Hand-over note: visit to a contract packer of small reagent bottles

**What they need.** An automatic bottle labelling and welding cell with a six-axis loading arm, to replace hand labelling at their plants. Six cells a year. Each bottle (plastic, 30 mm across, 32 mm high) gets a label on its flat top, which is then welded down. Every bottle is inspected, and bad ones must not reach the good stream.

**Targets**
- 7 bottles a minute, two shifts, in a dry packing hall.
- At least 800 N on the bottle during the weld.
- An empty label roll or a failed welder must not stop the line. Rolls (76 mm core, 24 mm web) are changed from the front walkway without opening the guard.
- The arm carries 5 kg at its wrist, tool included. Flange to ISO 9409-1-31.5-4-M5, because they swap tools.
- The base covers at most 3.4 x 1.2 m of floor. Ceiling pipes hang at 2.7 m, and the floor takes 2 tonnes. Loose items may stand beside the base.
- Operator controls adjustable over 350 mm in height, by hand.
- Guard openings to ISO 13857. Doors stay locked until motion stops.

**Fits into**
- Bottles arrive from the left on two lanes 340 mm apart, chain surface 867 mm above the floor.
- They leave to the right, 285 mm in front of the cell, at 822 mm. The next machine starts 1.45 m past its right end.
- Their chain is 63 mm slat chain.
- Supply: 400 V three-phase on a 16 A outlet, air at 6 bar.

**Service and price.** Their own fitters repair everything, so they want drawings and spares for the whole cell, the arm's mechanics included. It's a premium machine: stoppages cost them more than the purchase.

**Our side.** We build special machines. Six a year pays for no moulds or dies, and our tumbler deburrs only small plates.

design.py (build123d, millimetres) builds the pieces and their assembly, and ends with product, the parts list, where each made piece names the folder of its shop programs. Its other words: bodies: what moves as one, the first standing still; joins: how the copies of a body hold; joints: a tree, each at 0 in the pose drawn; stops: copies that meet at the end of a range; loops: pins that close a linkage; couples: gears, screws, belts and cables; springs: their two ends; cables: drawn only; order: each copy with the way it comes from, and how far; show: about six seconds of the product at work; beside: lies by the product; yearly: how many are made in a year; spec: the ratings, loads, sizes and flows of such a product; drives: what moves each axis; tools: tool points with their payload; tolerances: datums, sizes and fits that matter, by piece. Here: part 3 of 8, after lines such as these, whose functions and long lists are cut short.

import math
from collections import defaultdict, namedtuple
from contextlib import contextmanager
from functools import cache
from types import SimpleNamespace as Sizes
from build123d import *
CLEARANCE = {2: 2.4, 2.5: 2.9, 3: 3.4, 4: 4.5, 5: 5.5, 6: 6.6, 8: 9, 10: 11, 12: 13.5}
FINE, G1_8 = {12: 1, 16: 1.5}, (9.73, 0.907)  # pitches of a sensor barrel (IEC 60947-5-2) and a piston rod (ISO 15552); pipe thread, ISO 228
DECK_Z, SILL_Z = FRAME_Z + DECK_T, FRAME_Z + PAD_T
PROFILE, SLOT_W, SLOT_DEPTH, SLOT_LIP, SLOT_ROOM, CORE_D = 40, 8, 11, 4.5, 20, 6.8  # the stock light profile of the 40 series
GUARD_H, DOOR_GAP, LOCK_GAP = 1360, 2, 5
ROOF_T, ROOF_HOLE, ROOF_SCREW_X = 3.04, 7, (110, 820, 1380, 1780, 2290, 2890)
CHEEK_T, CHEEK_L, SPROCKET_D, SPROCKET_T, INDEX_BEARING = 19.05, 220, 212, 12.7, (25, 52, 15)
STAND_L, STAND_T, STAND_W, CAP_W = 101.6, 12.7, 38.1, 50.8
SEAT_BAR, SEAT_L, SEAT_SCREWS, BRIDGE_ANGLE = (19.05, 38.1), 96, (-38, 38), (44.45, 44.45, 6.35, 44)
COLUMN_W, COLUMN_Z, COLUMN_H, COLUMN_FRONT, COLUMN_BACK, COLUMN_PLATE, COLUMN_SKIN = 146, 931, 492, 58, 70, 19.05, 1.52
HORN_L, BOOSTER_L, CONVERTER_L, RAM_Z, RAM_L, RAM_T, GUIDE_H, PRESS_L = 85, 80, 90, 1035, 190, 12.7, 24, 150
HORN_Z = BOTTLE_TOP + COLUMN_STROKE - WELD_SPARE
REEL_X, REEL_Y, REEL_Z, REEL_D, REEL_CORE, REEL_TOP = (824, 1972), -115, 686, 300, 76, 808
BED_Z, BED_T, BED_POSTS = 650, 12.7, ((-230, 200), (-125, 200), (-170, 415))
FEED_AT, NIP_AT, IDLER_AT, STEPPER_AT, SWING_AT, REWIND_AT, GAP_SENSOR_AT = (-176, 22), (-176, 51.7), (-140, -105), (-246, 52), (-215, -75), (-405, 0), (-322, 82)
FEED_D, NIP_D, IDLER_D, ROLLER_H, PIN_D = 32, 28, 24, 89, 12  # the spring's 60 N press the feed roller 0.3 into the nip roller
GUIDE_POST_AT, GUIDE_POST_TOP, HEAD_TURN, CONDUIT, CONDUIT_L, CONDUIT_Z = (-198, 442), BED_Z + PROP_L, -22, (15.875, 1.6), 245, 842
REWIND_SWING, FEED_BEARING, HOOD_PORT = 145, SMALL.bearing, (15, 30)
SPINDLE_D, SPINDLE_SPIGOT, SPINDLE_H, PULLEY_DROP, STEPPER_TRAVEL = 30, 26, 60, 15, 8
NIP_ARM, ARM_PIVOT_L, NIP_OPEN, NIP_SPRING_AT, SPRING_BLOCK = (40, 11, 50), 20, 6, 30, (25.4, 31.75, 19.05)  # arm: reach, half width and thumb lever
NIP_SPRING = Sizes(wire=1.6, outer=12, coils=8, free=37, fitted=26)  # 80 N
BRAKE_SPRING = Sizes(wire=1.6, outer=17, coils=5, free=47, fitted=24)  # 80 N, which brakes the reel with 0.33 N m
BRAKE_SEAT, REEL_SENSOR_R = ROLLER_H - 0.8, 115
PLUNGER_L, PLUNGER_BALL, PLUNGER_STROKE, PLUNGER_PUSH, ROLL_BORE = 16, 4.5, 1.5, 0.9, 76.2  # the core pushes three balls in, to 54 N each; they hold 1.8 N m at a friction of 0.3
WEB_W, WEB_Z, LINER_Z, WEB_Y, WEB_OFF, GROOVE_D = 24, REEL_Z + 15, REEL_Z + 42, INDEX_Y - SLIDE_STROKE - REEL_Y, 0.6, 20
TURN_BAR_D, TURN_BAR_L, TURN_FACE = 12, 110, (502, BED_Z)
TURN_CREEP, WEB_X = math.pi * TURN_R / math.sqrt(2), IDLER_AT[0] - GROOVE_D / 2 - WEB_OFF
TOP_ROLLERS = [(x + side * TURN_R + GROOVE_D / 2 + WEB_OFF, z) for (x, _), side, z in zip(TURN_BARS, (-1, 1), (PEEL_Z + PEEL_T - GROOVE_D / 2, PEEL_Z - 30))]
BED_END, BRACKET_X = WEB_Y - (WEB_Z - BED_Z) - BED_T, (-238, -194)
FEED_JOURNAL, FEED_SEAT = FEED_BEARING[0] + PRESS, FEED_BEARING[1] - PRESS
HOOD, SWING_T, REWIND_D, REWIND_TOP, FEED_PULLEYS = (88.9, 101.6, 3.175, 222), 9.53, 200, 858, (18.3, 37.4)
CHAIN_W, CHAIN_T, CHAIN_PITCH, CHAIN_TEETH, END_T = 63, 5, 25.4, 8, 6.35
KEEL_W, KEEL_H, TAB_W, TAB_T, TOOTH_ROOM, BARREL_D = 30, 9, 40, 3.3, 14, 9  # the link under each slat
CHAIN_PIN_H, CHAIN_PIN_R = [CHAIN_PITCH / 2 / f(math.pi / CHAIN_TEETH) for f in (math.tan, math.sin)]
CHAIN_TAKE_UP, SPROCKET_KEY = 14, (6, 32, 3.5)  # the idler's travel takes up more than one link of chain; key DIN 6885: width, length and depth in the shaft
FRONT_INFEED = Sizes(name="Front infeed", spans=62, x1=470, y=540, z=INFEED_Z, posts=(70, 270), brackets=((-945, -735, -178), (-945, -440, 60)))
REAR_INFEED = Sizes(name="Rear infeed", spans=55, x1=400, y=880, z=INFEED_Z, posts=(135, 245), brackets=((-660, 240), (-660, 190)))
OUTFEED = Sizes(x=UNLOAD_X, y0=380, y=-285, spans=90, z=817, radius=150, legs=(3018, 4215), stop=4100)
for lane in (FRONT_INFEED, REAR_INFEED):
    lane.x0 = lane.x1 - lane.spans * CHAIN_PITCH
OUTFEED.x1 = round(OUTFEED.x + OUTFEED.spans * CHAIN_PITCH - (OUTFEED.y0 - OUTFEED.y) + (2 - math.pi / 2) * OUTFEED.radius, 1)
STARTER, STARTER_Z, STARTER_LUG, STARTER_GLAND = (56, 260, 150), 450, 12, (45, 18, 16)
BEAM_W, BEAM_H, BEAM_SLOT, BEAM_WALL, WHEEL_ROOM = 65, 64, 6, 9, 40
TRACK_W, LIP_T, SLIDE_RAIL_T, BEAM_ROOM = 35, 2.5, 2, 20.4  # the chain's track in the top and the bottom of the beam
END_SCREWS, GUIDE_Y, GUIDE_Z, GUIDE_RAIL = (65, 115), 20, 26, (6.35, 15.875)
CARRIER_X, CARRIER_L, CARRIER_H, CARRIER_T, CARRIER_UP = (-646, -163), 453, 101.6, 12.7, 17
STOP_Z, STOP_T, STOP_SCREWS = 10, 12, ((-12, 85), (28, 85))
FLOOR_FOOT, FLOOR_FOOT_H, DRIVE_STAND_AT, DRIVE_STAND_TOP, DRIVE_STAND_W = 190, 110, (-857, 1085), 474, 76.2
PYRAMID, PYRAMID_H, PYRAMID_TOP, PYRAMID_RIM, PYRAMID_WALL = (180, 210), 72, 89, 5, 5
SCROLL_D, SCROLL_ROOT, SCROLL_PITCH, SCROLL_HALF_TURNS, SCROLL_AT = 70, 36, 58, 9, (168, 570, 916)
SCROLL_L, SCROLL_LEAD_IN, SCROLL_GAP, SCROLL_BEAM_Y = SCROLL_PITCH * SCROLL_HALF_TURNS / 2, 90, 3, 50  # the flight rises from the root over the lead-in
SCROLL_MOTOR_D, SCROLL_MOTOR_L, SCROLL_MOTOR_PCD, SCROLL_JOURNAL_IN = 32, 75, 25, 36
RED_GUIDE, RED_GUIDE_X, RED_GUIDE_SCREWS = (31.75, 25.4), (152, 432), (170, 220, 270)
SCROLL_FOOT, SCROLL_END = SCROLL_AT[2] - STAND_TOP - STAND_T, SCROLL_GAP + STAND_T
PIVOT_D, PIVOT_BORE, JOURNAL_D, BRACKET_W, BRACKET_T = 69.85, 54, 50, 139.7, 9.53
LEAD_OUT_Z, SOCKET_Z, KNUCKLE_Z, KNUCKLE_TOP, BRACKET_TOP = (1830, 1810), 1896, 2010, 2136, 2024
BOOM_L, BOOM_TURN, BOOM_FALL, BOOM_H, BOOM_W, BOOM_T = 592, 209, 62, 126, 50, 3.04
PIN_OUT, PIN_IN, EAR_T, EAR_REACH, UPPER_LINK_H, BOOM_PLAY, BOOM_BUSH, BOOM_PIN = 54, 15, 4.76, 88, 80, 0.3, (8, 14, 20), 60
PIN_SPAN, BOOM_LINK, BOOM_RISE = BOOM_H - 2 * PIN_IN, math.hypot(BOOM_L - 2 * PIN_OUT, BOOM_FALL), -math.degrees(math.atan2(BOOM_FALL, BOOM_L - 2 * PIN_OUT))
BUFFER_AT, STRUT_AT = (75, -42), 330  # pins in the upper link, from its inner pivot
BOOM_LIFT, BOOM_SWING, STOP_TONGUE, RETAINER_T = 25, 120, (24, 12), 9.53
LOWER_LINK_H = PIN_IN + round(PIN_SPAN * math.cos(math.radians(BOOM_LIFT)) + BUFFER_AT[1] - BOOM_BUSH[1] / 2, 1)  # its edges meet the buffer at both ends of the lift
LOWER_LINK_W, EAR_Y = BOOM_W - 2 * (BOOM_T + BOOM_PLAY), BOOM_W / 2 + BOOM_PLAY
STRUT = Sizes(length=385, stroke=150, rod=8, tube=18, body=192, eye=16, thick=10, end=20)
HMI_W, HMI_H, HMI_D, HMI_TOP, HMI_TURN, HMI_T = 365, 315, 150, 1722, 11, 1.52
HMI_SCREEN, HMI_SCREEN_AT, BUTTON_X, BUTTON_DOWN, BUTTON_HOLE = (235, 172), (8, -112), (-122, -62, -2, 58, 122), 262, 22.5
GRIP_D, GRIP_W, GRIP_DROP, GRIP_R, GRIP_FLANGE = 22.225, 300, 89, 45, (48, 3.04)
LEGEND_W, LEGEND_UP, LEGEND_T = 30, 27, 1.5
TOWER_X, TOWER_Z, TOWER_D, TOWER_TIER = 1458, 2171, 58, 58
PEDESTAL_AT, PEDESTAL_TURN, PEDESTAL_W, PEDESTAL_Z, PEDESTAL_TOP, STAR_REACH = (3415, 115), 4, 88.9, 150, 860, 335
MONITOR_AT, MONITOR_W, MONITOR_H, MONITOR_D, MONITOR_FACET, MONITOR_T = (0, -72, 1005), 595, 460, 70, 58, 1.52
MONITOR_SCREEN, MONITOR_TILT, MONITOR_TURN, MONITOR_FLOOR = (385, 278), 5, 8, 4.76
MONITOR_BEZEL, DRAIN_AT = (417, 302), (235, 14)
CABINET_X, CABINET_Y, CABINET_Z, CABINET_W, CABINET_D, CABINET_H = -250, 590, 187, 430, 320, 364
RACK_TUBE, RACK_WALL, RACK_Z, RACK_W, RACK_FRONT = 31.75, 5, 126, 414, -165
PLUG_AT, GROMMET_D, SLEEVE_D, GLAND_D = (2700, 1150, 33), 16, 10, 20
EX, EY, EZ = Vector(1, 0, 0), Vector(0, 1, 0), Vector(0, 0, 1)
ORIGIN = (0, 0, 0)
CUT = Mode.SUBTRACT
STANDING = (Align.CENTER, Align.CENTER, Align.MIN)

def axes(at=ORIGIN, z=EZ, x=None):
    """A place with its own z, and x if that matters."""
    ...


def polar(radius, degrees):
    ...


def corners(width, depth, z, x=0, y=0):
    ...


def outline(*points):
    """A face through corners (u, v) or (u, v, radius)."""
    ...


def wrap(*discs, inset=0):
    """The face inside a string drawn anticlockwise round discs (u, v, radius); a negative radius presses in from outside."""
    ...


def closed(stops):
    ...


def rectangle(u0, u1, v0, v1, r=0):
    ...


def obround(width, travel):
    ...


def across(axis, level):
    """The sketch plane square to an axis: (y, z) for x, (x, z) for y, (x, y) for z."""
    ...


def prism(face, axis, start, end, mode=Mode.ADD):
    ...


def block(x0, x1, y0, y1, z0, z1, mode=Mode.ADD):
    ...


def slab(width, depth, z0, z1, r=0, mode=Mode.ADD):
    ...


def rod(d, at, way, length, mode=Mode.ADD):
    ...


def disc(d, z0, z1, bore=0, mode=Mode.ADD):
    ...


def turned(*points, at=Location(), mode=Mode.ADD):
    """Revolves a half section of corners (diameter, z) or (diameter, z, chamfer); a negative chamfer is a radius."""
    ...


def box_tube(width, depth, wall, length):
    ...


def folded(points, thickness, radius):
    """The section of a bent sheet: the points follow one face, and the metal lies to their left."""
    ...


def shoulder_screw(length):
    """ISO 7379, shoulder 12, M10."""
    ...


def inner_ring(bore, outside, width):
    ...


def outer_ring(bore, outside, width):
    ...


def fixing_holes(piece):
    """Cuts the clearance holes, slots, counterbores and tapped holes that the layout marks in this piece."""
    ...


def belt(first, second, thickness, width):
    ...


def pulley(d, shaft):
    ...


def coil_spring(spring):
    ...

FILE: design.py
def make_ram_rail_block():
    with BuildPart() as part:
        block(-17, 17, -GUIDE_H, -4, -28, 28)
        prism(outline((-7.55, 0), (-7.55, -6), (-6.05, -8), (-7.55, -10), (-7.55, -13.05), (7.55, -13.05), (7.55, -10), (6.05, -8), (7.55, -6), (7.55, 0)), "z", -28, 28, CUT)
        fixing_holes("Ram rail block")
    return part.part


def make_ram_plate():
    with BuildPart() as part:
        block(-69.85 / 2, 69.85 / 2, -RAM_T, 0, 0, RAM_L)
        fixing_holes("Ram plate")
    return part.part


def make_ram_yoke():
    with BuildPart() as part:
        ram_bracket()
        fixing_holes("Ram yoke")
    return part.part


def make_booster_holder():
    with BuildPart() as part:
        ram_bracket()
        disc(40, 0, COLUMN_PLATE, mode=CUT)
        fixing_holes("Booster holder")
    return part.part


def ram_bracket():
    back = COLUMN_BACK - GUIDE_H - RAM_T
    prism(outline((-35, -35, 20), (35, -35, 20), (35, back), (-35, back)), "z", 0, COLUMN_PLATE)


def make_converter_and_booster():
    with BuildPart() as part:
        ring = RAM_Z + COLUMN_PLATE - HORN_Z - HORN_L
        turned((0, -12), (8, -12, 0.6), (8, 0), (28, 0), (28, ring - 15), (36, ring - 5), (36, ring), (62, ring), (62, ring + 8), (36, ring + 8), (36, BOOSTER_L), (42, BOOSTER_L), (42, BOOSTER_L + CONVERTER_L, 3), (0, BOOSTER_L + CONVERTER_L))
        fixing_holes("Converter and booster")
    return part.part


def make_horn():
    with BuildPart() as part:
        turned((0, 0), (24, 0, 0.5), (24, 32, -20), (36, 50, -10), (36, HORN_L, 0.5), (0, HORN_L))
        fixing_holes("Horn")
    return part.part


def make_column_junction_box():
    with BuildPart() as part:
        prism(outline((0, 8), (62, 0, 5), (76, 135, 5), (0, 140)), "y", -45, 14)
        turned((0, 0), (28, 0), (28, 3, 1), (14, 3), (14, 14, 1), (0, 14), at=axes((34, -45, 95), -EY))
        fixing_holes("Column junction box")
    return part.part


def make_air_regulator():
    with BuildPart() as part:
        turned((0, -12), (8, -12, 0.6), (8, 0), (44, 0), (44, 12), (32, 22), (32, 32), (60, 52), (96, 58), (96, 64, 2), (84, 64), (50, 58), (14, 58), (14, 105), (0, 105))
        fixing_holes("Air regulator")
    return part.part


def make_pressure_gauge():
    with BuildPart() as part:
        turned((0, -8), (G1_8[0], -8, 0.6), (G1_8[0], 0), (12, 0), (12, 12), (0, 12))
        dial = axes((0, 0, 36), -EY)
        turned((0, -12), (56, -12, 2), (56, 12, 1), (50, 12), (50, 10), (5, 10), (5, 11.5), (0, 11.5), at=dial)
        with BuildSketch(Plane(dial).offset(10)):
            with PolarLocations(21, 11, -45, 270, endpoint=True):
                Rectangle(4, 0.8)
        extrude(amount=-0.3, mode=CUT)
        with BuildSketch(Plane(dial).offset(10)):
            with PolarLocations(6, 1, 30):
                Rectangle(24, 1.5)
        extrude(amount=1)
    return part.part


def make_speed_valve():
    with BuildPart() as part:
        turned((0, -6), (5, -6, 0.4), (5, 0), (14, 0), (14, 28), (8, 34), (8, 50), (0, 50))
    return part.part


def make_applicator_bed():
    with BuildPart() as part:
        prism(outline((-294, -40, 10), (-215, -125, 20), (20, -135, 15), (35, 30, 20), (-100, 100, 20), (-100, BED_END, 10), (-255, BED_END, 10), (-255, 108, 10), (-294, 108, 5)), "z", -BED_T, 0)
        rod(SPINDLE_SPIGOT, (*FEED_AT, 0), -EZ, BED_T, CUT)
        fixing_holes("Applicator bed")
    return part.part


def make_bed_post():
    with BuildPart() as part:
        disc(31.75, 0, LENGTH["Bed post"])
        fixing_holes("Bed post")
    return part.part


def make_roller_pin():
    with BuildPart() as part:
        shoulder_screw(ROLLER_H + 1.2)
    return part.part


def make_drag_washer():
    with BuildPart() as part:
        disc(22, 0, 1, PIN_D + 0.5)
    return part.part


def make_idler_roller():
    with BuildPart() as part:
        low, high = [WEB_Z - BED_Z - 1 + side * (WEB_W + 1) / 2 for side in (-1, 1)]
        groove = [(IDLER_D, low - 5), (GROOVE_D, low), (GROOVE_D, high), (IDLER_D, high + 5)]  # it guides the web's edges
        turned((PIN_D + 0.1, 0, 0.5), (IDLER_D, 0, 1), *groove, (IDLER_D, ROLLER_H, 1), (PIN_D + 0.1, ROLLER_H, 0.5))
    return part.part


def make_nip_roller():
    with BuildPart() as part:
        turned((PIN_D + 0.1, 0, 0.5), (NIP_D, 0, 1), (NIP_D, ROLLER_H + 1, 1), (PIN_D + 0.1, ROLLER_H + 1, 0.5))
    return part.part


def make_pivot_screw():
    with BuildPart() as part:
        shoulder_screw(ARM_PIVOT_L)
    return part.part


def make_nip_arm():
    """Carries the nip roller; a thumb on its tail opens the nip for threading."""
    with BuildPart() as part:
        reach, half, tail = NIP_ARM
        prism(outline((-reach - half, -half, half - 0.5), (half, -half, 40), (tail, -5, 4), (tail, 5, 4), (half, half, 40), (-reach - half, half, half - 0.5)), "z", 0, ARM_PIVOT_L - 0.2)
        disc(PIN_D + 0.05, 0, ARM_PIVOT_L, mode=CUT)
        fixing_holes("Nip arm")
    return part.part


def make_nip_spring():
    with BuildPart() as part:
        coil_spring(NIP_SPRING)
    return part.part


def make_nip_spring_block():
    with BuildPart() as part:
        wide, long, high = SPRING_BLOCK
        block(-wide / 2, wide / 2, 0, long, 0, high)
        fixing_holes("Nip spring block")
    return part.part


def make_reel_hub():
    with BuildPart() as part:
        shoulder, top, room = REEL_Z - BED_Z - 1, REEL_TOP - BED_Z - 1, 22.5
        turned((PIN_D + 0.1, BRAKE_SPRING.fitted), (room, BRAKE_SPRING.fitted), (room, -0.7, 0.5), (40, -0.7, 1), (40, shoulder), (REEL_CORE, shoulder), (REEL_CORE, top - 35), (62, top, -6),
               (room, top), (room, BRAKE_SEAT), (PIN_D + 0.1, BRAKE_SEAT))
        fixing_holes("Reel hub")
    return part.part


def make_core_plunger():
    with BuildPart() as part:
        turned((0, -PLUNGER_L), (8, -PLUNGER_L, 0.6), (8, 0, 0.8), (0, 0))
        with Locations((0, 0, PLUNGER_STROKE - PLUNGER_PUSH - PLUNGER_BALL / 2)):
            Sphere(PLUNGER_BALL / 2)
    return part.part


def make_reel_brake_spring():
    with BuildPart() as part:
        coil_spring(BRAKE_SPRING)
    return part.part


def make_reel_disc():
    with BuildPart() as part:
        disc(REEL_D, -3.04, 0, 40.3)
        fixing_holes("Reel disc")
    return part.part


def make_label_roll():
    with BuildPart() as part:
        turned((ROLL_BORE, 0), (172, 0), (172, 3), (150, 3), (150, 27), (172, 27), (172, 30), (ROLL_BORE, 30))
    return part.part


def make_feed_roller():
    with BuildPart() as part:
        end = -BED_T - PULLEY_DROP - 1
        turned((0, end), (FEED_JOURNAL, end, 0.5), (FEED_JOURNAL, SPINDLE_H), (14.5, SPINDLE_H), (14.5, SPINDLE_H + 1), (FEED_D, SPINDLE_H + 1, 1), (FEED_D, 104, 1), (0, 104))
        block(FEED_BEARING[0] / 2 - 0.5, FEED_D, -5, 5, end, -BED_T - 1, CUT)
    return part.part


def make_feed_spindle_housing():
    with BuildPart() as part:
        width, spigot = FEED_BEARING[2], SPINDLE_SPIGOT - 0.05
        turned((FEED_SEAT, -BED_T, 0.3), (spigot, -BED_T, 0.5), (spigot, 0), (SPINDLE_D, 0), (SPINDLE_D, SPINDLE_H, 0.5), (FEED_SEAT, SPINDLE_H, 0.3),
               (FEED_SEAT, SPINDLE_H - width), (19, SPINDLE_H - width), (19, width - BED_T), (FEED_SEAT, width - BED_T))
    return part.part


def make_feed_stepper():
    with BuildPart() as part:
        slab(57, 57, 0, 5, 4)
        disc(56, 5, 56)
        disc(38.1, -1.6, 0)
        disc(6.45, -2, 50.1, mode=CUT)
        fixing_holes("Feed stepper")
    return part.part


def make_feed_stepper_shaft():
    with BuildPart() as part:
        disc(6.35, -BED_T - PULLEY_DROP, 50)
        block(2.675, 4, -4, 4, -BED_T - PULLEY_DROP, -BED_T - 1, CUT)
    return part.part


def make_stepper_pulley():
    with BuildPart() as part:
        pulley(FEED_PULLEYS[0], 6.35)
        fixing_holes("Stepper pulley")
    return part.part


def make_feed_pulley():
    with BuildPart() as part:
        pulley(FEED_PULLEYS[1], FEED_BEARING[0])
        fixing_holes("Feed pulley")
    return part.part


def make_feed_belt():
    with BuildPart() as part:
        belt((*STEPPER_AT, FEED_PULLEYS[0] / 2), (*FEED_AT, FEED_PULLEYS[1] / 2), 2, 9)
    return part.part


def make_drive_hood():
    with BuildPart() as part:
        slab(HOOD[0], HOOD[1], 0, HOOD[3], 12)
        slab(HOOD[0] - 2 * HOOD[2], HOOD[1] - 2 * HOOD[2], 0, HOOD[3], 12 - HOOD[2], CUT)
        rod(GROMMET_D, (HOOD_PORT[0], HOOD[1] / 2, HOOD_PORT[1]), -EY, HOOD[2], CUT)
    return part.part


def make_drive_hood_lid():
    with BuildPart() as part:
        slab(HOOD[0], HOOD[1], 0, 6.35, 12)
        fixing_holes("Drive hood lid")
    return part.part


def make_hood_pillar():
    with BuildPart() as part:
        disc(12.7, 0, LENGTH["Hood pillar"])
        fixing_holes("Hood pillar")
    return part.part


def make_lead_conduit():
    """It carries the air assist's tube and the gap fork's lead to the peel plate, high above web and liner."""
    with BuildPart() as part:
        disc(CONDUIT[0], 0, CONDUIT_L, CONDUIT[0] - 2 * CONDUIT[1])
    return part.part


def make_turning_block():
    with BuildPart() as part:
        (y, _), high = TURN_FACE, 35
        prism(outline((y - 64, 0), (y - 3, 0), (y - 3, 3), (y - high, high), (y - 64, high, 3)), "x", WEB_X - 18, WEB_X + 21)
        fixing_holes("Turning block")
    return part.part


def make_turning_bar():
    with BuildPart() as part:
        turned((0, -10), (8, -10, 0.6), (8, 0), (TURN_BAR_D, 0), (TURN_BAR_D, TURN_BAR_L, 1), (0, TURN_BAR_L))
    return part.part


def make_roller_bracket():
    with BuildPart() as part:
        (left, right), ((_, high), (end, low)) = BRACKET_X, [(x, z - BED_Z) for x, z in TOP_ROLLERS]
        prism(outline((left, -BED_T, 3), (right, -BED_T, 3), (right, low - 14, 15), (end + 12, low - 14, 10), (end + 12, high + 14, 25), (left, high + 14, 25)), "z", -BED_T, 0)
        fixing_holes("Roller bracket")
    return part.part


def make_vacuum_valve_block():
    with BuildPart() as part:
        slab(84, 26, 0, 26, 2)
        with GridLocations(20, 1, 3, 1):
            Cylinder(6, 42, align=STANDING)
        fixing_holes("Vacuum valve block")
    return part.part


def make_reel_sensor():
    with BuildPart() as part:
        turned((0, 18), (12, 18, 0.8), (12, -BED_T), (17, -BED_T), (17, -55, 3), (0, -55))
    return part.part


def make_reel_reflector():
    with BuildPart() as part:
        slab(20, 20, -0.5, 0, 2)
    return part.part


def make_rewind_arm():
    with BuildPart() as part:
        prism(wrap((*SWING_AT, 22), (-270, 5, -30), (*GAP_SENSOR_AT, 16), (*REWIND_AT, 40)), "z", -SWING_T, 0)
        rod(12.1, (*SWING_AT, 0), -EZ, SWING_T, CUT)
        rod(14, (*REWIND_AT, 0), -EZ, SWING_T, CUT)
        fixing_holes("Rewind arm")
    return part.part


def make_rewind_wave_washer():
    with BuildPart() as part:
        disc(18, 0, ARM_PIVOT_L - SWING_T - 0.05, 13)
    return part.part


def make_rewind_motor():
    with BuildPart() as part:
        turned((0, -52), (66, -52, 5), (66, 0), (10.1, 0), (10.1, -40.1), (0, -40.1))
        fixing_holes("Rewind motor")
    return part.part


def make_rewind_motor_shaft():
    with BuildPart() as part:
        disc(10, -40, 55)
        block(4.5, 6, -5, 5, 20, 55, CUT)
    return part.part


def make_rewind_hub():
    with BuildPart() as part:
        turned((10.03, 0, 0.5), (REEL_CORE, 0, 1), (REEL_CORE, 45, 1), (10.03, 45))
        fixing_holes("Rewind hub")
    return part.part


def make_rewind_disc():
    with BuildPart() as part:
        disc(REWIND_D, -3.04, 0, 14)
        fixing_holes("Rewind disc")
    return part.part


def make_rewind_mandrel():
    with BuildPart() as part:
        top = REWIND_TOP - BED_Z + BED_T - 55
        turned((0, 0), (82, 0, 2), (82, top - 60), (REEL_CORE, top - 56), (REEL_CORE, top - 18), (62, top, -5), (0, top))
        fixing_holes("Rewind mandrel")
    return part.part


def make_gap_sensor_post():
    with BuildPart() as part:
        disc(19.05, 0, LENGTH["Gap sensor post"])
        fixing_holes("Gap sensor post")
    return part.part


def make_gap_sensor():
    with BuildPart() as part:
        prism(rectangle(-12, 12, -60, 14, 3), "z", 0, 72)
        disc(8, -12, 0)
        fixing_holes("Gap sensor")
    return part.part

def make_gap_sensor_bar():
    with BuildPart() as part:
        block(-15.875, 15.875, -100, 22, 0, 12.7)
        fixing_holes("Gap sensor bar")
    return part.part


def make_gap_fork():
    with BuildPart() as part:
        prism(outline((-34, 0), (-15.5, 0), (-15.5, -3.5), (6, -3.5), (6, -0.3), (-13, -0.3), (-13, 2.5), (6, 2.5), (6, 9, 2), (-34, 9)), "x", -6, 6)
        fixing_holes("Gap fork")
    return part.part


def make_air_assist_tube():
    """Blows the label up against the pad as it leaves the peel edge."""
    with BuildPart() as part:
        prism(outline((-28, 0), (-28, -14), (1, -14), (1, -7), (-12, -7), (-12, 0)), "y", -40, -20)
        rod(4, (-1, -20, -10.5), EY, 32)
        rod(2.5, (-1.5, -40, -10.5), EY, 51, CUT)
        for y in (-7, 0, 7):
            rod(0.8, (-1, y, -10.5), (1, 0, 1.2), 3, CUT)
        fixing_holes("Air assist tube")
    return part.part


def make_index_bearing_inner():
    with BuildPart() as part:
        inner_ring(*INDEX_BEARING)
    return part.part


def make_index_bearing_outer():
    with BuildPart() as part:
        outer_ring(*INDEX_BEARING)
    return part.part


@cache
def beam_section():
    """A box with a slot in each side, and above and below it an open track between two lips."""
    w, h, web = BEAM_W / 2, BEAM_H / 2 - SLIDE_RAIL_T, BEAM_W / 2 - BEAM_SLOT - BEAM_WALL
    upper = [(w - BEAM_SLOT, 8), (w - 2.5, 8), (w - 2.5, 4), (w, 4), (w, h, 2), (TRACK_W / 2, h), (TRACK_W / 2, h - LIP_T), (w - 3, h - LIP_T, 1), (w - 3, BEAM_ROOM / 2 + 2.5, 1)]
    side = [(u, -v, *r) for u, v, *r in upper[::-1]] + upper
    outer = outline(*[(turn * u, turn * v, *r) for turn in (1, -1) for u, v, *r in side])
    return Face(outer.outer_wire(), [rectangle(-web, web, -BEAM_ROOM / 2, BEAM_ROOM / 2).outer_wire()])


def slide_rail(length):
    """Clips round a lip of the beam; x runs from the beam's middle, y from its face."""
    lip, under = TRACK_W / 2, -SLIDE_RAIL_T - LIP_T
    prism(outline((KEEL_W / 2 + 1, 0), (lip + 10, 0), (lip + 10, -SLIDE_RAIL_T), (lip, -SLIDE_RAIL_T), (lip, under), (lip + 5, under), (lip + 5, under - 1), (KEEL_W / 2 + 1, under - 1)), "z", 0, length)


def chain_layers():
    """The chain's section as strips (from y, to y, inner level, outer level): the slat, and each side of the link with its tab."""
    sides = [(side * TOOTH_ROOM / 2, side * wide / 2, -KEEL_H, top) for side in (-1, 1) for wide, top in ((KEEL_W, 0), (TAB_W, TAB_T - KEEL_H))]
    return [(-CHAIN_W / 2, CHAIN_W / 2, 0, CHAIN_T), *sides]


def wheel_pins(length, radius):
    """The corners of the chain round two end wheels."""
    ends = [polar(radius, (k + 0.5) * 360 / CHAIN_TEETH - 90) for k in range(CHAIN_TEETH)]
    return [(x + length * (x > 0), z - BEAM_H / 2) for x, z in ends]


def chain_run(length, both_ends=True):
    """Upper and lower run of a slat chain from the wheel at x = 0, with the gaps between its slats."""
    def band(inner, outer):
        loops = [outline(*wheel_pins(length, (BEAM_H / 2 + level) * CHAIN_PIN_R / CHAIN_PIN_H)).outer_wire() for level in (outer, inner)]
        return Face(loops[0], loops[1:])

    with BuildPart() as chain:
        for y0, y1, inner, outer in chain_layers():
            prism(band(inner, outer), "y", y0, y1)
        prism(band(-1, 2), "y", -TOOTH_ROOM / 2, TOOTH_ROOM / 2, CUT)
        for x, z in wheel_pins(length, CHAIN_PIN_R):
            rod(BARREL_D, (x, -KEEL_W / 2, z), EY, KEEL_W)
        if not both_ends:
            block(length, length + BEAM_H, -BEAM_W, BEAM_W, -2 * BEAM_H, BEAM_H, CUT)
        with Locations((length / 2, 0, CHAIN_T / 2)), GridLocations(CHAIN_PITCH, CHAIN_W, int(length / CHAIN_PITCH + 0.01), 2):
            Box(5, CHAIN_W - KEEL_W - 2, CHAIN_T, mode=CUT)
    return chain.part


def chain_wheel(middle):
    """Two rims carry the slats, and the grooves between them take the sides of the links."""
    root, half = BEAM_H - 2 * KEEL_H - 2, BEAM_W / 2 - 0.5
    side = [(20.03, half, 0.5), (BEAM_H, half, 1), (BEAM_H, TAB_W / 2 + 1), (root, TAB_W / 2 + 1), (root, TOOTH_ROOM / 2 - 0.5), (middle, TOOTH_ROOM / 2 - 0.5)]
    turned(*[(d, -z, *edge) for d, z, *edge in side], *side[::-1])


def chain_name(track):
    return f"side-flexing slat chain {CHAIN_W} wide with retaining tabs, pitch {CHAIN_PITCH}, {2 * track.spans + CHAIN_TEETH} links"


def quarter(r0, r1, z0, z1, mode=Mode.ADD):
    """The quarter ring of the bend, toward -x and -y of its centre."""
    revolve(Plane.XZ * rectangle(-max(r0, r1), -min(r0, r1), z0, z1), Axis.Z, 90, mode=mode)


def worm_shaft():
    turned((0, -62), (20, -62, 1), (20, 8), (36, 8), (36, 30), (0, 30))
    wide, long, deep = SPROCKET_KEY
    prism(Location((0, -BEAM_W / 2 - END_T, 0), 90) * obround(wide, long - wide), "y", -11, deep - 10, CUT)


def worm_bore():
    turned((0, 0), (20.2, 0), (20.2, 7.9), (36.2, 7.9), (36.2, 30.1), (0, 30.1), mode=CUT)


WORM = "worm gear motor 400 V 180 W, 60 rpm, 20 N m, with encoder, flanged on or hung from its chain case"
SLIDE_RAIL = "clip-on wear strip for a 65 conveyor beam, {:.0f} long"
BEND, SCROLL_MOTOR = "wheel bend 90 degrees, radius 150, with a wheel and a track for each run, for a 65 conveyor beam", "DC planetary gear motor 32 round, face mounted, 24 V 20 W with encoder, 1 N m"


def make_front_infeed_beam():
    with BuildPart() as part:
        prism(beam_section(), "z", 0, LENGTH["Front infeed beam"])
        fixing_holes("Front infeed beam")
    return part.part


def make_rear_infeed_beam():
    with BuildPart() as part:
        prism(beam_section(), "z", 0, LENGTH["Rear infeed beam"])
        fixing_holes("Rear infeed beam")
    return part.part


def make_outfeed_entry_beam():
    with BuildPart() as part:
        prism(beam_section(), "z", 0, LENGTH["Outfeed entry beam"])
        fixing_holes("Outfeed entry beam")
    return part.part


def make_outfeed_beam():
    with BuildPart() as part:
        prism(beam_section(), "z", 0, LENGTH["Outfeed beam"])
        fixing_holes("Outfeed beam")
    return part.part


def make_long_slide_rail():
    with BuildPart() as part:
        slide_rail(LENGTH["Long slide rail"])
    return part.part


def make_short_slide_rail():
    with BuildPart() as part:
        slide_rail(LENGTH["Short slide rail"])
    return part.part


def make_long_guide_rail():
    with BuildPart() as part:
        slab(*GUIDE_RAIL, 0, LENGTH["Long guide rail"])
    return part.part


def make_guide_rail():
    with BuildPart() as part:
        slab(*GUIDE_RAIL, 0, LENGTH["Guide rail"])
    return part.part


def make_short_guide_rail():
    with BuildPart() as part:
        slab(*GUIDE_RAIL, 0, LENGTH["Short guide rail"])
    return part.part


def make_guide_bracket():
    with BuildPart() as part:
        inner, top = GUIDE_Y + GUIDE_RAIL[0] / 2 - BEAM_W / 2, BEAM_H / 2 + GUIDE_Z
        prism(outline((0, -14), (6, -14), (6, 14), (16, 30), (16, top + 11, 4), (inner - 4, top + 11), (inner - 4, top - 11), (6, top - 11), (6, 34), (0, 26)), "x", -12, 12)
        block(-12, 12, inner - 5, inner, top - GUIDE_RAIL[1] / 2, top + GUIDE_RAIL[1] / 2, CUT)
        fixing_holes("Guide bracket")
    return part.part


def make_idler_end_plate():
    with BuildPart() as part:
        prism(wrap((0, -6, 46), (80, -131, -100), (130, -29, 3), (130, 37, 3)), "z", -END_T / 2, END_T / 2)
        fixing_holes("Idler end plate")
    return part.part


def make_drive_end_plate():
    with BuildPart() as part:
        prism(wrap((0, -10, 46), (108, -30, 24), (108, 12, 24)), "z", -END_T / 2, END_T / 2)
        disc(24, -END_T, END_T, mode=CUT)
        fixing_holes("Drive end plate")
    return part.part


def make_hung_drive_plate():
    with BuildPart() as part:
        prism(outline((-40, -96, 30), (220, -96, 30), (220, 46, 40), (-40, 46, 52)), "z", -END_T / 2, END_T / 2)
        disc(24, -END_T, END_T, mode=CUT)
        fixing_holes("Hung drive plate")
    return part.part


def make_conveyor_axle():
    with BuildPart() as part:
        turned((0, -BEAM_W / 2), (19.9, -BEAM_W / 2, 0.5), (19.9, BEAM_W / 2, 0.5), (0, BEAM_W / 2))
        fixing_holes("Conveyor axle")
    return part.part


def make_conveyor_idler():
    with BuildPart() as part:
        chain_wheel(2 * CHAIN_PIN_R - BARREL_D - 0.2)
    return part.part


def make_conveyor_sprocket():
    with BuildPart() as part:
        chain_wheel(2 * CHAIN_PIN_R + 0.6)
        with PolarLocations(CHAIN_PIN_R, CHAIN_TEETH, 180 / CHAIN_TEETH):
            Cylinder(BARREL_D / 2 + 0.1, TOOTH_ROOM, mode=CUT)
        wide, _, deep = SPROCKET_KEY
        block(-wide / 2, wide / 2, deep - wide - 10.3, 0, -BEAM_W / 2, BEAM_W / 2, CUT)
    return part.part


def make_sprocket_key():
    with BuildPart() as part:
        wide, long, _ = SPROCKET_KEY
        prism(obround(wide, long - wide), "z", 0, wide)
    return part.part


def make_conveyor_gear_motor():
    with BuildPart() as part:
        slab(84, 84, 0, 78, 12)
        turned((0, 30), (60, 30), (60, 60), (76, 60), (76, 205, 6), (0, 205), at=axes((0, 0, 40), EY))
        worm_bore()
        fixing_holes("Conveyor gear motor")
    return part.part


def make_conveyor_motor_shaft():
    with BuildPart() as part:
        worm_shaft()
    return part.part


def make_hung_gear_motor():
    with BuildPart() as part:
        drop, reach, out = REAR_INFEED.z - BEAM_H / 2 - DRIVE_STAND_TOP, DRIVE_STAND_AT[0] - REAR_INFEED.x0, DRIVE_STAND_AT[1] - REAR_INFEED.y - BEAM_W / 2 - END_T
        prism(wrap((0, 0, 46), (reach + 10, drop - 108, 76), (-22, 172, 62)), "z", 0, 42)
        fillet(part.edges().filter_by(Plane.XY), 8)
        prism(rectangle(reach - 65, reach + 65, drop - 170, drop, 12), "z", 42, out - 30)
        block(reach - 45, reach + 45, drop - 12, drop, out - 40, out + 45)
        motor = axes((reach, drop - 95, 112), EX)
        turned((0, 0), (90, 0), (90, 66), (136, 66, 2), (136, 80, 2), (120, 80), (120, 225), (136, 225), (136, 300, -18), (0, 300), at=motor)
        with Locations(motor * Location((0, 0, 152))), PolarLocations(61, 16, 11.25):
            Box(12, 3, 150)
        worm_bore()
        fixing_holes("Hung gear motor")
    return part.part


def make_front_infeed_chain():
    with BuildPart() as part:
        add(chain_run(FRONT_INFEED.x1 - FRONT_INFEED.x0))
    return part.part


def make_rear_infeed_chain():
    with BuildPart() as part:
        add(chain_run(REAR_INFEED.x1 - REAR_INFEED.x0))
    return part.part


def make_outfeed_chain():
    with BuildPart() as part:
        r = OUTFEED.radius
        first, second = OUTFEED.y0 - OUTFEED.y - r, OUTFEED.x1 - OUTFEED.x - r
        add(Location((-r, first, 0), -90) * chain_run(first, False))
        for y0, y1, inner, outer in chain_layers():
            quarter(r + y0, r + y1, inner, outer)
            quarter(r + y0, r + y1, -BEAM_H - outer, -BEAM_H - inner)
        add(Location((second, -r, 0), 180) * chain_run(second, False))
        with Locations((0, 0, CHAIN_T / 2)), PolarLocations(r + CHAIN_W / 2, 10, 184.5, 90):
            Box(CHAIN_W - KEEL_W - 2, 8, CHAIN_T, mode=CUT)
    return part.part


def make_bend_frame():
    with BuildPart() as part:
        r = OUTFEED.radius
        quarter(r - BEAM_W / 2 + 2, r + BEAM_W / 2, -BEAM_H, 0)
        for half, floor, roof in ((KEEL_W / 2 + 1, -KEEL_H, 0), (TAB_W / 2 + 3, -KEEL_H - 3, -SLIDE_RAIL_T - LIP_T - 1)):
            quarter(r - half, r + half, floor, roof, CUT)
            quarter(r - half, r + half, -BEAM_H - roof, -BEAM_H - floor, CUT)
        quarter(0, r, -BEAM_H / 2 - 4, -BEAM_H / 2 + 4)
        spindle = [(50, -12.1), (20, -12.1), (20, 4.1), (34, 4.1), (34, 8), (0, 8)]
        turned(*[(d, -BEAM_H - z) for d, z in spindle[::-1]], *spindle)
        for side in (-1, 1):
            quarter(r + side * GUIDE_Y - GUIDE_RAIL[0] / 2, r + side * GUIDE_Y + GUIDE_RAIL[0] / 2, GUIDE_Z - GUIDE_RAIL[1] / 2, GUIDE_Z + GUIDE_RAIL[1] / 2)
        with Locations(Location(ORIGIN, 225)):
            block(r + BEAM_W / 2 - 0.5, r + BEAM_W / 2 + 6, -8, 8, -30, GUIDE_Z + 5)
            block(r + GUIDE_Y, r + BEAM_W / 2, -8, 8, GUIDE_Z - 5, GUIDE_Z + 5)
            block(0, r - GUIDE_Y, -5, 5, GUIDE_Z - 6, GUIDE_Z)
        disc(14, 8, GUIDE_Z)
        tongue = BEAM_W / 2 - BEAM_SLOT - BEAM_WALL - 0.1
        block(-r - tongue, tongue - r, 0, 50, -42, -22)
        block(0, 50, -r - tongue, tongue - r, -42, -22)
        fixing_holes("Bend frame")
    return part.part


def make_bend_wheel():
    with BuildPart() as part:
        rim = 2 * OUTFEED.radius - CHAIN_W
        turned((20.2, -12), (rim - 4, -12), (rim - 4, 0.5), (rim, 0.5), (rim, 4), (20.2, 4))
    return part.part


def make_infeed_carrier():
    with BuildPart() as part:
        slab(CARRIER_T, CARRIER_H, 0, LENGTH["Infeed carrier"])
        fixing_holes("Infeed carrier")
    return part.part


def make_floor_foot():
    with BuildPart() as part:
        slab(FLOOR_FOOT, FLOOR_FOOT, 0, 10, 14)
        slab(56, 56, 0, FLOOR_FOOT_H, 4)
        for axis in "xy":
            prism(outline((-92, 10), (92, 10), (28, FLOOR_FOOT_H - 25), (-28, FLOOR_FOOT_H - 25)), axis, -22, 22)
        for at in corners(150, 150, 0):
            rod(13, at, EZ, 10, CUT)
        fixing_holes("Floor foot")
    return part.part


def make_pyramid_foot():
    with BuildPart() as part:
        for less, mode in ((0, Mode.ADD), (PYRAMID_WALL, CUT)):
            rows = ((PYRAMID, 0), (PYRAMID, PYRAMID_RIM - 0.8 * less), ((PYRAMID_TOP, PYRAMID_TOP), PYRAMID_H - less))
            loft([Plane.XY.offset(z) * rectangle(less - w / 2, w / 2 - less, less - d / 2, d / 2 - less, 6) for (w, d), z in rows], ruled=True, mode=mode)
        disc(30, 0, PYRAMID_H)
        fixing_holes("Pyramid foot")
    return part.part


def make_leg_bracket():
    with BuildPart() as part:
        prism(wrap((0, 0, 22), (0, -135, 22)), "y", -8, 0)
        prism(wrap((0, -85, 22), (0, -135, 22)), "y", 0, BEAM_W / 2 - PROFILE / 2)
        fixing_holes("Leg bracket")
    return part.part


def make_outfeed_switch_box():
    with BuildPart() as part:
        wide, deep, high = STARTER
        prism(rectangle(-wide / 2, wide / 2, 0, high, 5), "y", 0, deep)
        prism(rectangle(-15, 15, -2 * STARTER_LUG, high + 2 * STARTER_LUG, 6), "y", 0, 5)
        prism(rectangle(10, deep - 10, 10, high - 10, 6), "x", -wide / 2 - 2, 0)
        rod(18, (STARTER_GLAND[2], STARTER_GLAND[0], -STARTER_GLAND[1]), EZ, high + 2 * STARTER_GLAND[1])
        rod(34, (-wide / 2, deep / 2, high / 2), -EX, 8)
        block(-wide / 2 - 20, 0, deep / 2 - 4, deep / 2 + 4, high / 2 - 16, high / 2 + 16)
        fixing_holes("Outfeed switch box")
    return part.part


def make_drive_stand_tube():
    with BuildPart() as part:
        box_tube(DRIVE_STAND_W, DRIVE_STAND_W, 3, LENGTH["Drive stand tube"])
    return part.part


def make_feed_screw():
    """One start with deep round pockets. The flight grows out of the root, and so enters between two bottles that touch."""
    with BuildPart() as part:
        section = wrap((4, 0, SCROLL_ROOT / 2 + 4), (SCROLL_D / 2 - 14, 0, 14))
        half_turn = Solid.extrude_linear_with_rotation(section, ORIGIN, (0, 0, SCROLL_PITCH / 2), 180)
        add([Location((0, 0, k * SCROLL_PITCH / 2), 180 * k) * half_turn for k in range(SCROLL_HALF_TURNS)])
        turned((SCROLL_ROOT + 2, -1), (SCROLL_D + 4, -1), (SCROLL_D + 4, SCROLL_LEAD_IN + 10), mode=CUT)
        prism(outline((4.55, -5.05), (4.55, 5.05), (-5.05, 5.05, 4.9), (-5.05, -5.05, 4.9)), "z", 0, 36, CUT)
        disc(BOOM_BUSH[0] + 0.1, SCROLL_L - SCROLL_JOURNAL_IN, SCROLL_L, mode=CUT)
    return part.part


def make_scroll_guide():
    """It keeps the bottles in the feed screw's pockets."""
    with BuildPart() as part:
        block(0, RED_GUIDE_X[1] - RED_GUIDE_X[0], -RED_GUIDE[0], 0, 0, RED_GUIDE[1])
        fixing_holes("Scroll guide")
    return part.part


def make_scroll_beam():
    with BuildPart() as part:
        slab(SCROLL_L + 2 * SCROLL_GAP, SEAT_BAR[0], 0, SEAT_BAR[1])
        fixing_holes("Scroll beam")
    return part.part


def make_scroll_bracket():
    """One carries the motor, the other the bush of the far end."""
    with BuildPart() as part:
        back = SCROLL_BEAM_Y + SEAT_BAR[0] / 2 - 5
        prism(wrap((0, 0, SCROLL_ROOT / 2), (back - 12, 5.5 - SCROLL_FOOT, 5), (back, 5.5 - SCROLL_FOOT, 5), (back, -3, 5)), "z", 0, STAND_T)
        disc(BOOM_BUSH[1], 0, STAND_T, mode=CUT)
        fixing_holes("Scroll bracket")
    return part.part


def make_feed_screw_motor():
    with BuildPart() as part:
        turned((10.2, 0), (SCROLL_MOTOR_D, 0, 0.5), (SCROLL_MOTOR_D, -SCROLL_MOTOR_L, 2), (0, -SCROLL_MOTOR_L), (0, -30.1), (10.2, -30.1))
        fixing_holes("Feed screw motor")
    return part.part


def make_feed_screw_motor_shaft():
    with BuildPart() as part:
        disc(10, -30, 50)
        block(4.5, 6, -5, 5, 2, 50, CUT)
    return part.part


def make_bottle_stop():
    """Its vee centres a bottle on the origin."""
    with BuildPart() as part:
        prism(outline((5, -25, 3), (50, -25, 6), (50, 100, 6), (-22, 100, 6), (-22, 60, 6), (5, 42, 9), (5, 18), (19, 0, 9), (5, -18)), "z", -STOP_T / 2, STOP_T / 2)
        fixing_holes("Bottle stop")
    return part.part


def make_rear_bottle_stop():
    return make_bottle_stop()


def boom_side(depth, way):
    """A flank of a link, with its pivots on the x axis; its web lies that way along z."""
    end, free = BOOM_BUSH[1] - 2, depth - PIN_IN
    slant = (free - end) * math.tan(math.radians(BOOM_LIFT))
    half = [(-end, PIN_IN, 1), (-end, -end, 10), (slant - end, -free, 5)]
    prism(outline(*[(x, way * z, r) for x, z, r in half], *[(BOOM_LINK - x, way * z, r) for x, z, r in half[::-1]]), "y", -BOOM_T / 2, BOOM_T / 2)
    for x in (0, BOOM_LINK):
        rod(BOOM_BUSH[1], (x, -BOOM_T, 0), EY, 2 * BOOM_T, CUT)


def boom_strip(width):
    block(-10, BOOM_LINK + 10, BOOM_T - width / 2, width / 2 - BOOM_T, -BOOM_T / 2, BOOM_T / 2)


def strut_eye(way, play):
    prism(wrap((0, 0, STRUT.eye / 2), (way * (STRUT.end - 4), 0, 5)), "y", -STRUT.thick / 2, STRUT.thick / 2)
    rod(BOOM_BUSH[0] + play, (0, -STRUT.thick, 0), EY, 2 * STRUT.thick, CUT)


def push_button():
    turned((0, -45), (22.3, -45), (22.3, 0), (30, 0), (30, 9, 1), (24, 9), (24, 14, -3), (0, 14))


def tower_tier():
    turned((9, 0), (TOWER_D, 0), (TOWER_D, TOWER_TIER - 8), (TOWER_D - 2, TOWER_TIER - 8), (TOWER_D - 2, TOWER_TIER), (9, TOWER_TIER))


def monitor_plan():
    w = MONITOR_W / 2
    return [(-w, MONITOR_D), (-w, MONITOR_FACET * 0.6), (MONITOR_FACET - w, 0), (w - MONITOR_FACET, 0), (w, MONITOR_FACET * 0.6), (w, MONITOR_D)]


def rail_module(width, depth, height):
    """A unit that clips on a 35 top-hat rail (EN 60715), with a row of terminals along each side."""
    prism(outline((-depth / 2, 4), (depth / 2, 4), (depth / 2, height - 25), (depth / 2 - 16, height - 25), (depth / 2 - 16, height), (16 - depth / 2, height), (16 - depth / 2, height - 25), (-depth / 2, height - 25)), "x", -width / 2, width / 2)
    block(-width, width, -17.5, 17.5, 0, 7.5, CUT)


def lugged_unit(width, depth, height):
    slab(width, depth, 0, height, 4)
    slab(width + 40, 40, 0, 3, 4)


SWIVEL, TOWER = "panel swivel coupling with friction brake for a 70 tube", "signal tower 58, 24 V, red, amber and green, on a pole"
GAS_SPRING = "stay-put gas spring with eyes 8/18, stroke 150, length 385, 500 N with 100 N of piston friction"
TERMINAL, MONITOR = "operator terminal with a 7 inch touch screen and clip mounting, 24 V 20 W", "panel computer with a 15 inch screen and clip mounting, 24 V 60 W"
CONTROLLER, STOP = "robot controller with six servo amplifiers, brake outputs and safety-rated zone limits, 200 V 1.2 kVA", "emergency stop button 22 with clip, two break contacts"


def make_swing_arm_backing():
    with BuildPart() as part:
        slab(BRACKET_W, 38.1, 0, 95.25)
        fixing_holes("Swing arm backing")
    return part.part


def make_swing_arm_bracket():
    with BuildPart() as part:
        prism(rectangle(-BRACKET_W / 2, BRACKET_W / 2, 0, BRACKET_TOP - SOCKET_Z, 5), "y", -BRACKET_T, 0)
        prism(rectangle(-STOP_TONGUE[0] / 2, STOP_TONGUE[0] / 2, -STOP_TONGUE[1], 5, 1), "y", -BRACKET_T, 0)
        fixing_holes("Swing arm bracket")
    return part.part


def make_swing_arm_socket():
    with BuildPart() as part:
        turned((PIVOT_BORE, 0, 0.5), (PIVOT_D, 0, 1), (PIVOT_D, KNUCKLE_Z - SOCKET_Z - 2, 1), (PIVOT_BORE, KNUCKLE_Z - SOCKET_Z - 2, 0.5))
    return part.part


def make_swing_arm_bush():
    with BuildPart() as part:
        turned((JOURNAL_D + 0.1, 2), (66, 2), (66, 0), (PIVOT_BORE + 0.08, 0), (PIVOT_BORE + 0.08, -28, 0.5), (JOURNAL_D + 0.1, -28))
    return part.part


def make_swing_arm_knuckle():
    with BuildPart() as part:
        low, top = SOCKET_Z - KNUCKLE_Z - 2.1, KNUCKLE_TOP - KNUCKLE_Z
        turned((25, low), (JOURNAL_D, low, 1), (JOURNAL_D, 0), (PIVOT_D, 0, 1), (PIVOT_D, top, 1), (57.15, top), (57.15, 50), (25, 50))
        rod(22, (0, 0, 75), EX, PIVOT_D, CUT)
        fixing_holes("Swing arm knuckle")
    return part.part


def make_swing_arm_retainer():
    """Its two lugs meet the bracket's tongue, face on face, at the ends of the swing."""
    with BuildPart() as part:
        disc(66, -RETAINER_T, 0, 25)
        face = STOP_TONGUE[0] / 2
        for side, turn in ((-1, 0), (1, BOOM_SWING)):
            lug = outline((side * face, 20), (side * face, 41.5, 1), (side * (face + 11), 36.5, 3), (side * (face + 14), 18))
            prism(Location(ORIGIN, -turn - BOOM_TURN) * lug, "z", -RETAINER_T, 0)
        fixing_holes("Swing arm retainer")
    return part.part


def make_boom_upper_side():
    with BuildPart() as part:
        boom_side(UPPER_LINK_H, 1)
        rod(BOOM_BUSH[1], (STRUT_AT, -BOOM_T, 0), EY, 2 * BOOM_T, CUT)
        fixing_holes("Boom upper side")
    return part.part


def make_boom_lower_side():
    with BuildPart() as part:
        boom_side(LOWER_LINK_H, -1)
    return part.part


def make_boom_top():
    with BuildPart() as part:
        boom_strip(BOOM_W)
    return part.part


def make_boom_bottom():
    with BuildPart() as part:
        boom_strip(LOWER_LINK_W)
    return part.part


def make_boom_ear():
    with BuildPart() as part:
        root, half = math.sqrt((PIVOT_D / 2) ** 2 - EAR_Y ** 2), BOOM_H / 2 - 2
        prism(outline((root, -half), (PIN_OUT + 14, -half, 12), (EAR_REACH + 6, 0, 70), (PIN_OUT + 14, half, 12), (root, half)), "y", -EAR_T / 2, EAR_T / 2)
        fixing_holes("Boom ear")
    return part.part


def make_boom_bush():
    with BuildPart() as part:
        bore_d, outside, long = BOOM_BUSH
        disc(outside + 0.06, 0, long, bore_d + 0.05)
    return part.part


def make_boom_buffer():
    with BuildPart() as part:
        disc(BOOM_BUSH[1], -21.75, 21.75, BOOM_BUSH[0] + 0.05)
    return part.part


def make_gas_spring_tube():
    with BuildPart() as part:
        strut_eye(-1, 0)
        rod(STRUT.tube, (-STRUT.end, 0, 0), -EX, STRUT.body)
        rod(STRUT.rod + 0.1, (-STRUT.end - 6, 0, 0), -EX, STRUT.body, CUT)
    return part.part


def make_gas_spring_rod():
    with BuildPart() as part:
        strut_eye(1, 0.1)
        rod(STRUT.rod, (STRUT.end - 2, 0, 0), EX, STRUT.length - STRUT.stroke - 2 * STRUT.end - 6)
    return part.part


def make_drop_tube():
    with BuildPart() as part:
        disc(PIVOT_D, 0, LENGTH["Drop tube"], PIVOT_D - 12.7)
        rod(22, (0, 0, LENGTH["Drop tube"] - 55), -EX, PIVOT_D, CUT)
        fixing_holes("Drop tube")
    return part.part


def make_tube_cap():
    with BuildPart() as part:
        turned((0, 4), (66, 4, 2), (66, 0), (57.23, 0), (57.23, -12, 1), (52, -12), (52, 0), (0, 0))
    return part.part


def make_swivel_spigot():
    with BuildPart() as part:
        turned((40.2, 12.1), (66, 12.1), (66, 16), (56.5, 16), (56.5, 60, 1), (28, 60), (28, 36.1), (46.2, 36.1), (46.2, 29.9), (40.2, 29.9))
        fixing_holes("Swivel spigot")
    return part.part


def make_swivel_flange():
    with BuildPart() as part:
        slab(132, 76, 0, 12, 14)
        turned((0, 0), (40, 0), (40, 30), (46, 30), (46, 36), (0, 36))
        disc(28, 0, 36, mode=CUT)
        fixing_holes("Swivel flange")
    return part.part


def make_panel_shell():
    with BuildPart() as part:
        front, (x, z) = -HMI_D / 2, HMI_SCREEN_AT
        prism(folded([(-front, 0), (front, 0), (front, -HMI_H), (-front, -HMI_H)], HMI_T, 2), "x", -HMI_W / 2, HMI_W / 2)
        prism(rectangle(x - 100, x + 100, z - 72, z + 72, 2), "y", front, front + HMI_T, CUT)
        for x in BUTTON_X:
            rod(BUTTON_HOLE, (x, front, -BUTTON_DOWN), EY, HMI_T, CUT)
        disc(30, -HMI_T, 0, mode=CUT)
        fixing_holes("Panel shell")
    return part.part


def make_panel_side():
    with BuildPart() as part:
        prism(folded([(22, HMI_D / 2 - HMI_T), (0, HMI_D / 2 - HMI_T), (0, HMI_T - HMI_D / 2)], HMI_T, 2), "z", HMI_T - HMI_H / 2, HMI_H / 2 - HMI_T)
        chamfer(part.edges().filter_by(Axis.X).group_by(Axis.Y)[0], 2)
        fixing_holes("Panel side")
    return part.part


def make_panel_back():
    with BuildPart() as part:
        prism(rectangle(1 - HMI_W / 2, HMI_W / 2 - 1, 2 - HMI_H, -2, 2), "y", -HMI_T, 0)
        fixing_holes("Panel back")
    return part.part


def make_panel_grip():
    with BuildPart() as part:
        with BuildLine() as line:
            FilletPolyline((-GRIP_W / 2, 0, 0), (-GRIP_W / 2, 0, -GRIP_DROP), (GRIP_W / 2, 0, -GRIP_DROP), (GRIP_W / 2, 0, 0), radius=GRIP_R)
        with BuildSketch():
            with Locations((-GRIP_W / 2, 0)):
                Circle(GRIP_D / 2)
        sweep(path=line.wire())
        fixing_holes("Panel grip")
    return part.part


def make_grip_flange():
    with BuildPart() as part:
        disc(GRIP_FLANGE[0], -GRIP_FLANGE[1], 0, CLEARANCE[8])
    return part.part


def make_terminal():
    with BuildPart() as part:
        slab(*HMI_SCREEN, 0, 7, 12)
        chamfer(part.edges().group_by(Axis.Z)[-1], 2)
        slab(199.6, 143.6, -50, 0, 3)
        prism(closed([tuple(Vector(side * u, side * v) for u, v in ((78, -54), (86, 0), (78, 54))) for side in (1, -1)]), "z", 4, 7, CUT)
        slab(135, 102, 2, 4, mode=CUT)
    return part.part


def make_terminal_screen():
    with BuildPart() as part:
        slab(135, 102, 2, 4.5)
    return part.part


def make_legend_plate():
    with BuildPart() as part:
        prism(outline((-LEGEND_W / 2, -LEGEND_W / 2, 12), (LEGEND_W / 2, -LEGEND_W / 2, 12), (LEGEND_W / 2, LEGEND_UP, 2), (-LEGEND_W / 2, LEGEND_UP, 2)), "z", 0, LEGEND_T)
        disc(BUTTON_HOLE, 0, LEGEND_T, mode=CUT)
    return part.part


def make_reset_button():
    with BuildPart() as part:
        push_button()
    return part.part


def make_cycle_stop_button():
    with BuildPart() as part:
        push_button()
    return part.part


def make_start_button():
    with BuildPart() as part:
        push_button()
    return part.part


def make_mode_button():
    with BuildPart() as part:
        push_button()
    return part.part


def make_emergency_stop_collar():
    with BuildPart() as part:
        turned((0, -50), (22.3, -50), (22.3, 0), (56, 0), (56, 2), (28, 2), (28, 16), (0, 16))
        fixing_holes("Emergency stop collar")
    return part.part


def make_emergency_stop_button():
    with BuildPart() as part:
        turned((0, -8), (10, -8, 0.7), (10, 0), (38, 0), (38, 16, -7), (0, 16))
    return part.part


def make_tower_pole():
    with BuildPart() as part:
        low = TOWER_Z - SILL_Z - GUARD_H - ROOF_T - 95.25
        cap = low + 24 + 3 * TOWER_TIER
        turned((0, -15), (12, -15, 1), (12, 0), (20, 0), (20, low), (TOWER_D, low, 4), (TOWER_D, low + 24), (8, low + 24), (8, cap), (TOWER_D, cap), (TOWER_D, cap + 14, -4), (0, cap + 14))
    return part.part


def make_green_lamp():
    with BuildPart() as part:
        tower_tier()
    return part.part


def make_amber_lamp():
    with BuildPart() as part:
        tower_tier()
    return part.part


def make_red_lamp():
    with BuildPart() as part:
        tower_tier()
    return part.part


def make_star_foot():
    with BuildPart() as part:
        slab(104, 104, 85, PEDESTAL_Z, 10)
        for turn in (45, 135, 225, 315):
            loft([Location(ORIGIN, turn) * (across("x", x) * rectangle(-w, w, z0, z1, 12)) for x, w, z0, z1 in ((30, 36, 88, PEDESTAL_Z - 2), (STAR_REACH - 55, 30, 14, 62))])
        fixing_holes("Star foot")
    return part.part


def make_star_foot_cap():
    with BuildPart() as part:
        prism(outline((STAR_REACH - 55, 0), (STAR_REACH + 15, 0), (STAR_REACH + 15, 48, 16), (STAR_REACH - 55, 68)), "y", -35, 35)
    return part.part


def make_pedestal_column():
    with BuildPart() as part:
        box_tube(PEDESTAL_W, PEDESTAL_W, 3, LENGTH["Pedestal column"])
    return part.part


def make_pedestal_cap():
    with BuildPart() as part:
        slab(98, 98, 0, 9.53, 6)
        fixing_holes("Pedestal cap")
    return part.part


def make_monitor_head():
    with BuildPart() as part:
        high = MONITOR_AT[2] - PEDESTAL_TOP
        slab(100, 100, 0, high - 60, 8)
        front, (depth, fall) = MONITOR_AT[1], polar(MONITOR_D, MONITOR_TILT)
        prism(outline((-48, high - 60), (30, high - 60), (front + depth, high - fall), (front, high), (front, high - 30)), "x", -48, 48)
        turned((0, 0), (16, 0), (16, 58), (56, 58, 3), (56, 80, 5), (0, 80), at=axes((0, -20, high - 52), EX))
        fixing_holes("Monitor head")
    return part.part


def make_monitor_shell():
    with BuildPart() as part:
        w, h = MONITOR_SCREEN
        prism(folded(monitor_plan(), MONITOR_T, 2), "z", MONITOR_FLOOR, MONITOR_H - MONITOR_T)
        prism(rectangle(12 - w / 2, w / 2 - 12, (MONITOR_H - h) / 2 + 40, (MONITOR_H + h) / 2 + 16, 2), "y", 0, MONITOR_T, CUT)
    return part.part


def make_monitor_floor():
    with BuildPart() as part:
        prism(outline(*monitor_plan()), "z", 0, MONITOR_FLOOR)
        fixing_holes("Monitor floor")
    return part.part


def make_monitor_top():
    with BuildPart() as part:
        prism(outline(*monitor_plan()), "z", 0, MONITOR_T)
    return part.part


def make_monitor_back_bar():
    with BuildPart() as part:
        slab(12.7, 12.7, 0, LENGTH["Monitor back bar"])
        fixing_holes("Monitor back bar")
    return part.part


def make_monitor_back():
    with BuildPart() as part:
        prism(rectangle(-MONITOR_W / 2, MONITOR_W / 2, 0, MONITOR_H, 2), "y", 0, MONITOR_T)
        rod(GROMMET_D, (60 - MONITOR_W / 2, 0, 50), EY, MONITOR_T, CUT)
        fixing_holes("Monitor back")
    return part.part


def make_monitor():
    with BuildPart() as part:
        slab(*MONITOR_SCREEN, 0, 5, 4)
        slab(MONITOR_SCREEN[0] - 24.4, MONITOR_SCREEN[1] - 24.4, -60, 0, 3)
        slab(262, 212, 3, 5, mode=CUT)
    return part.part


def make_monitor_bezel():
    with BuildPart() as part:
        slab(*MONITOR_BEZEL, 0, 6, 3)
        chamfer(part.edges().group_by(Axis.Z)[-1], 2)
        slab(*MONITOR_SCREEN, 0, 6, 4, CUT)
    return part.part


def make_monitor_screen():
    with BuildPart() as part:
        slab(259, 209, 3, 5.5)
    return part.part


def make_rack_leg():
    with BuildPart() as part:
        box_tube(RACK_TUBE, RACK_TUBE, RACK_WALL, LENGTH["Rack leg"])
    return part.part


def make_rack_rail():
    with BuildPart() as part:
        box_tube(RACK_TUBE, RACK_TUBE, RACK_WALL, LENGTH["Rack rail"])
        fixing_holes("Rack rail")
    return part.part


def make_rack_foot():
    with BuildPart() as part:
        turned((0, 0), (50, 0), (50, 8, 2), (12, 16), (12, 36), (0, 36))
        slab(RACK_TUBE, RACK_TUBE, 36, 40, 4)
        slab(RACK_TUBE - 2 * RACK_WALL + 0.06, RACK_TUBE - 2 * RACK_WALL + 0.06, 40, 65, 3)
    return part.part


def make_controller_transformer():
    with BuildPart() as part:
        slab(CABINET_W + 14, CABINET_D, 0, CABINET_Z - RACK_Z, 3)
        prism(rectangle(-30, 30, RACK_FRONT - RACK_TUBE / 2, RACK_FRONT + RACK_W + RACK_TUBE / 2, 3), "z", 0, 3)
        fixing_holes("Controller transformer")
    return part.part


def make_controller_cabinet():
    with BuildPart() as part:
        slab(CABINET_W, CABINET_D - 20, 0, CABINET_H, 4)
        block(3 - CABINET_W / 2, CABINET_W / 2 - 3, -CABINET_D / 2, 0, 3, CABINET_H - 3)
        block(-150, 150, 0, CABINET_D / 2 + 8, 0, 3)
        fixing_holes("Controller cabinet")
    return part.part


def make_controller_switch_panel():
    with BuildPart() as part:
        face = -CABINET_D / 2
        block(-180, 60, face - 3, face, CABINET_H - 100, CABINET_H - 25)
        block(-205, -140, face - 22, face, 95, CABINET_H - 98)
        for x in (-140, -95, -55, -15):
            rod(26, (x, face, CABINET_H - 62), -EY, 20)
        fixing_holes("Controller switch panel")
    return part.part
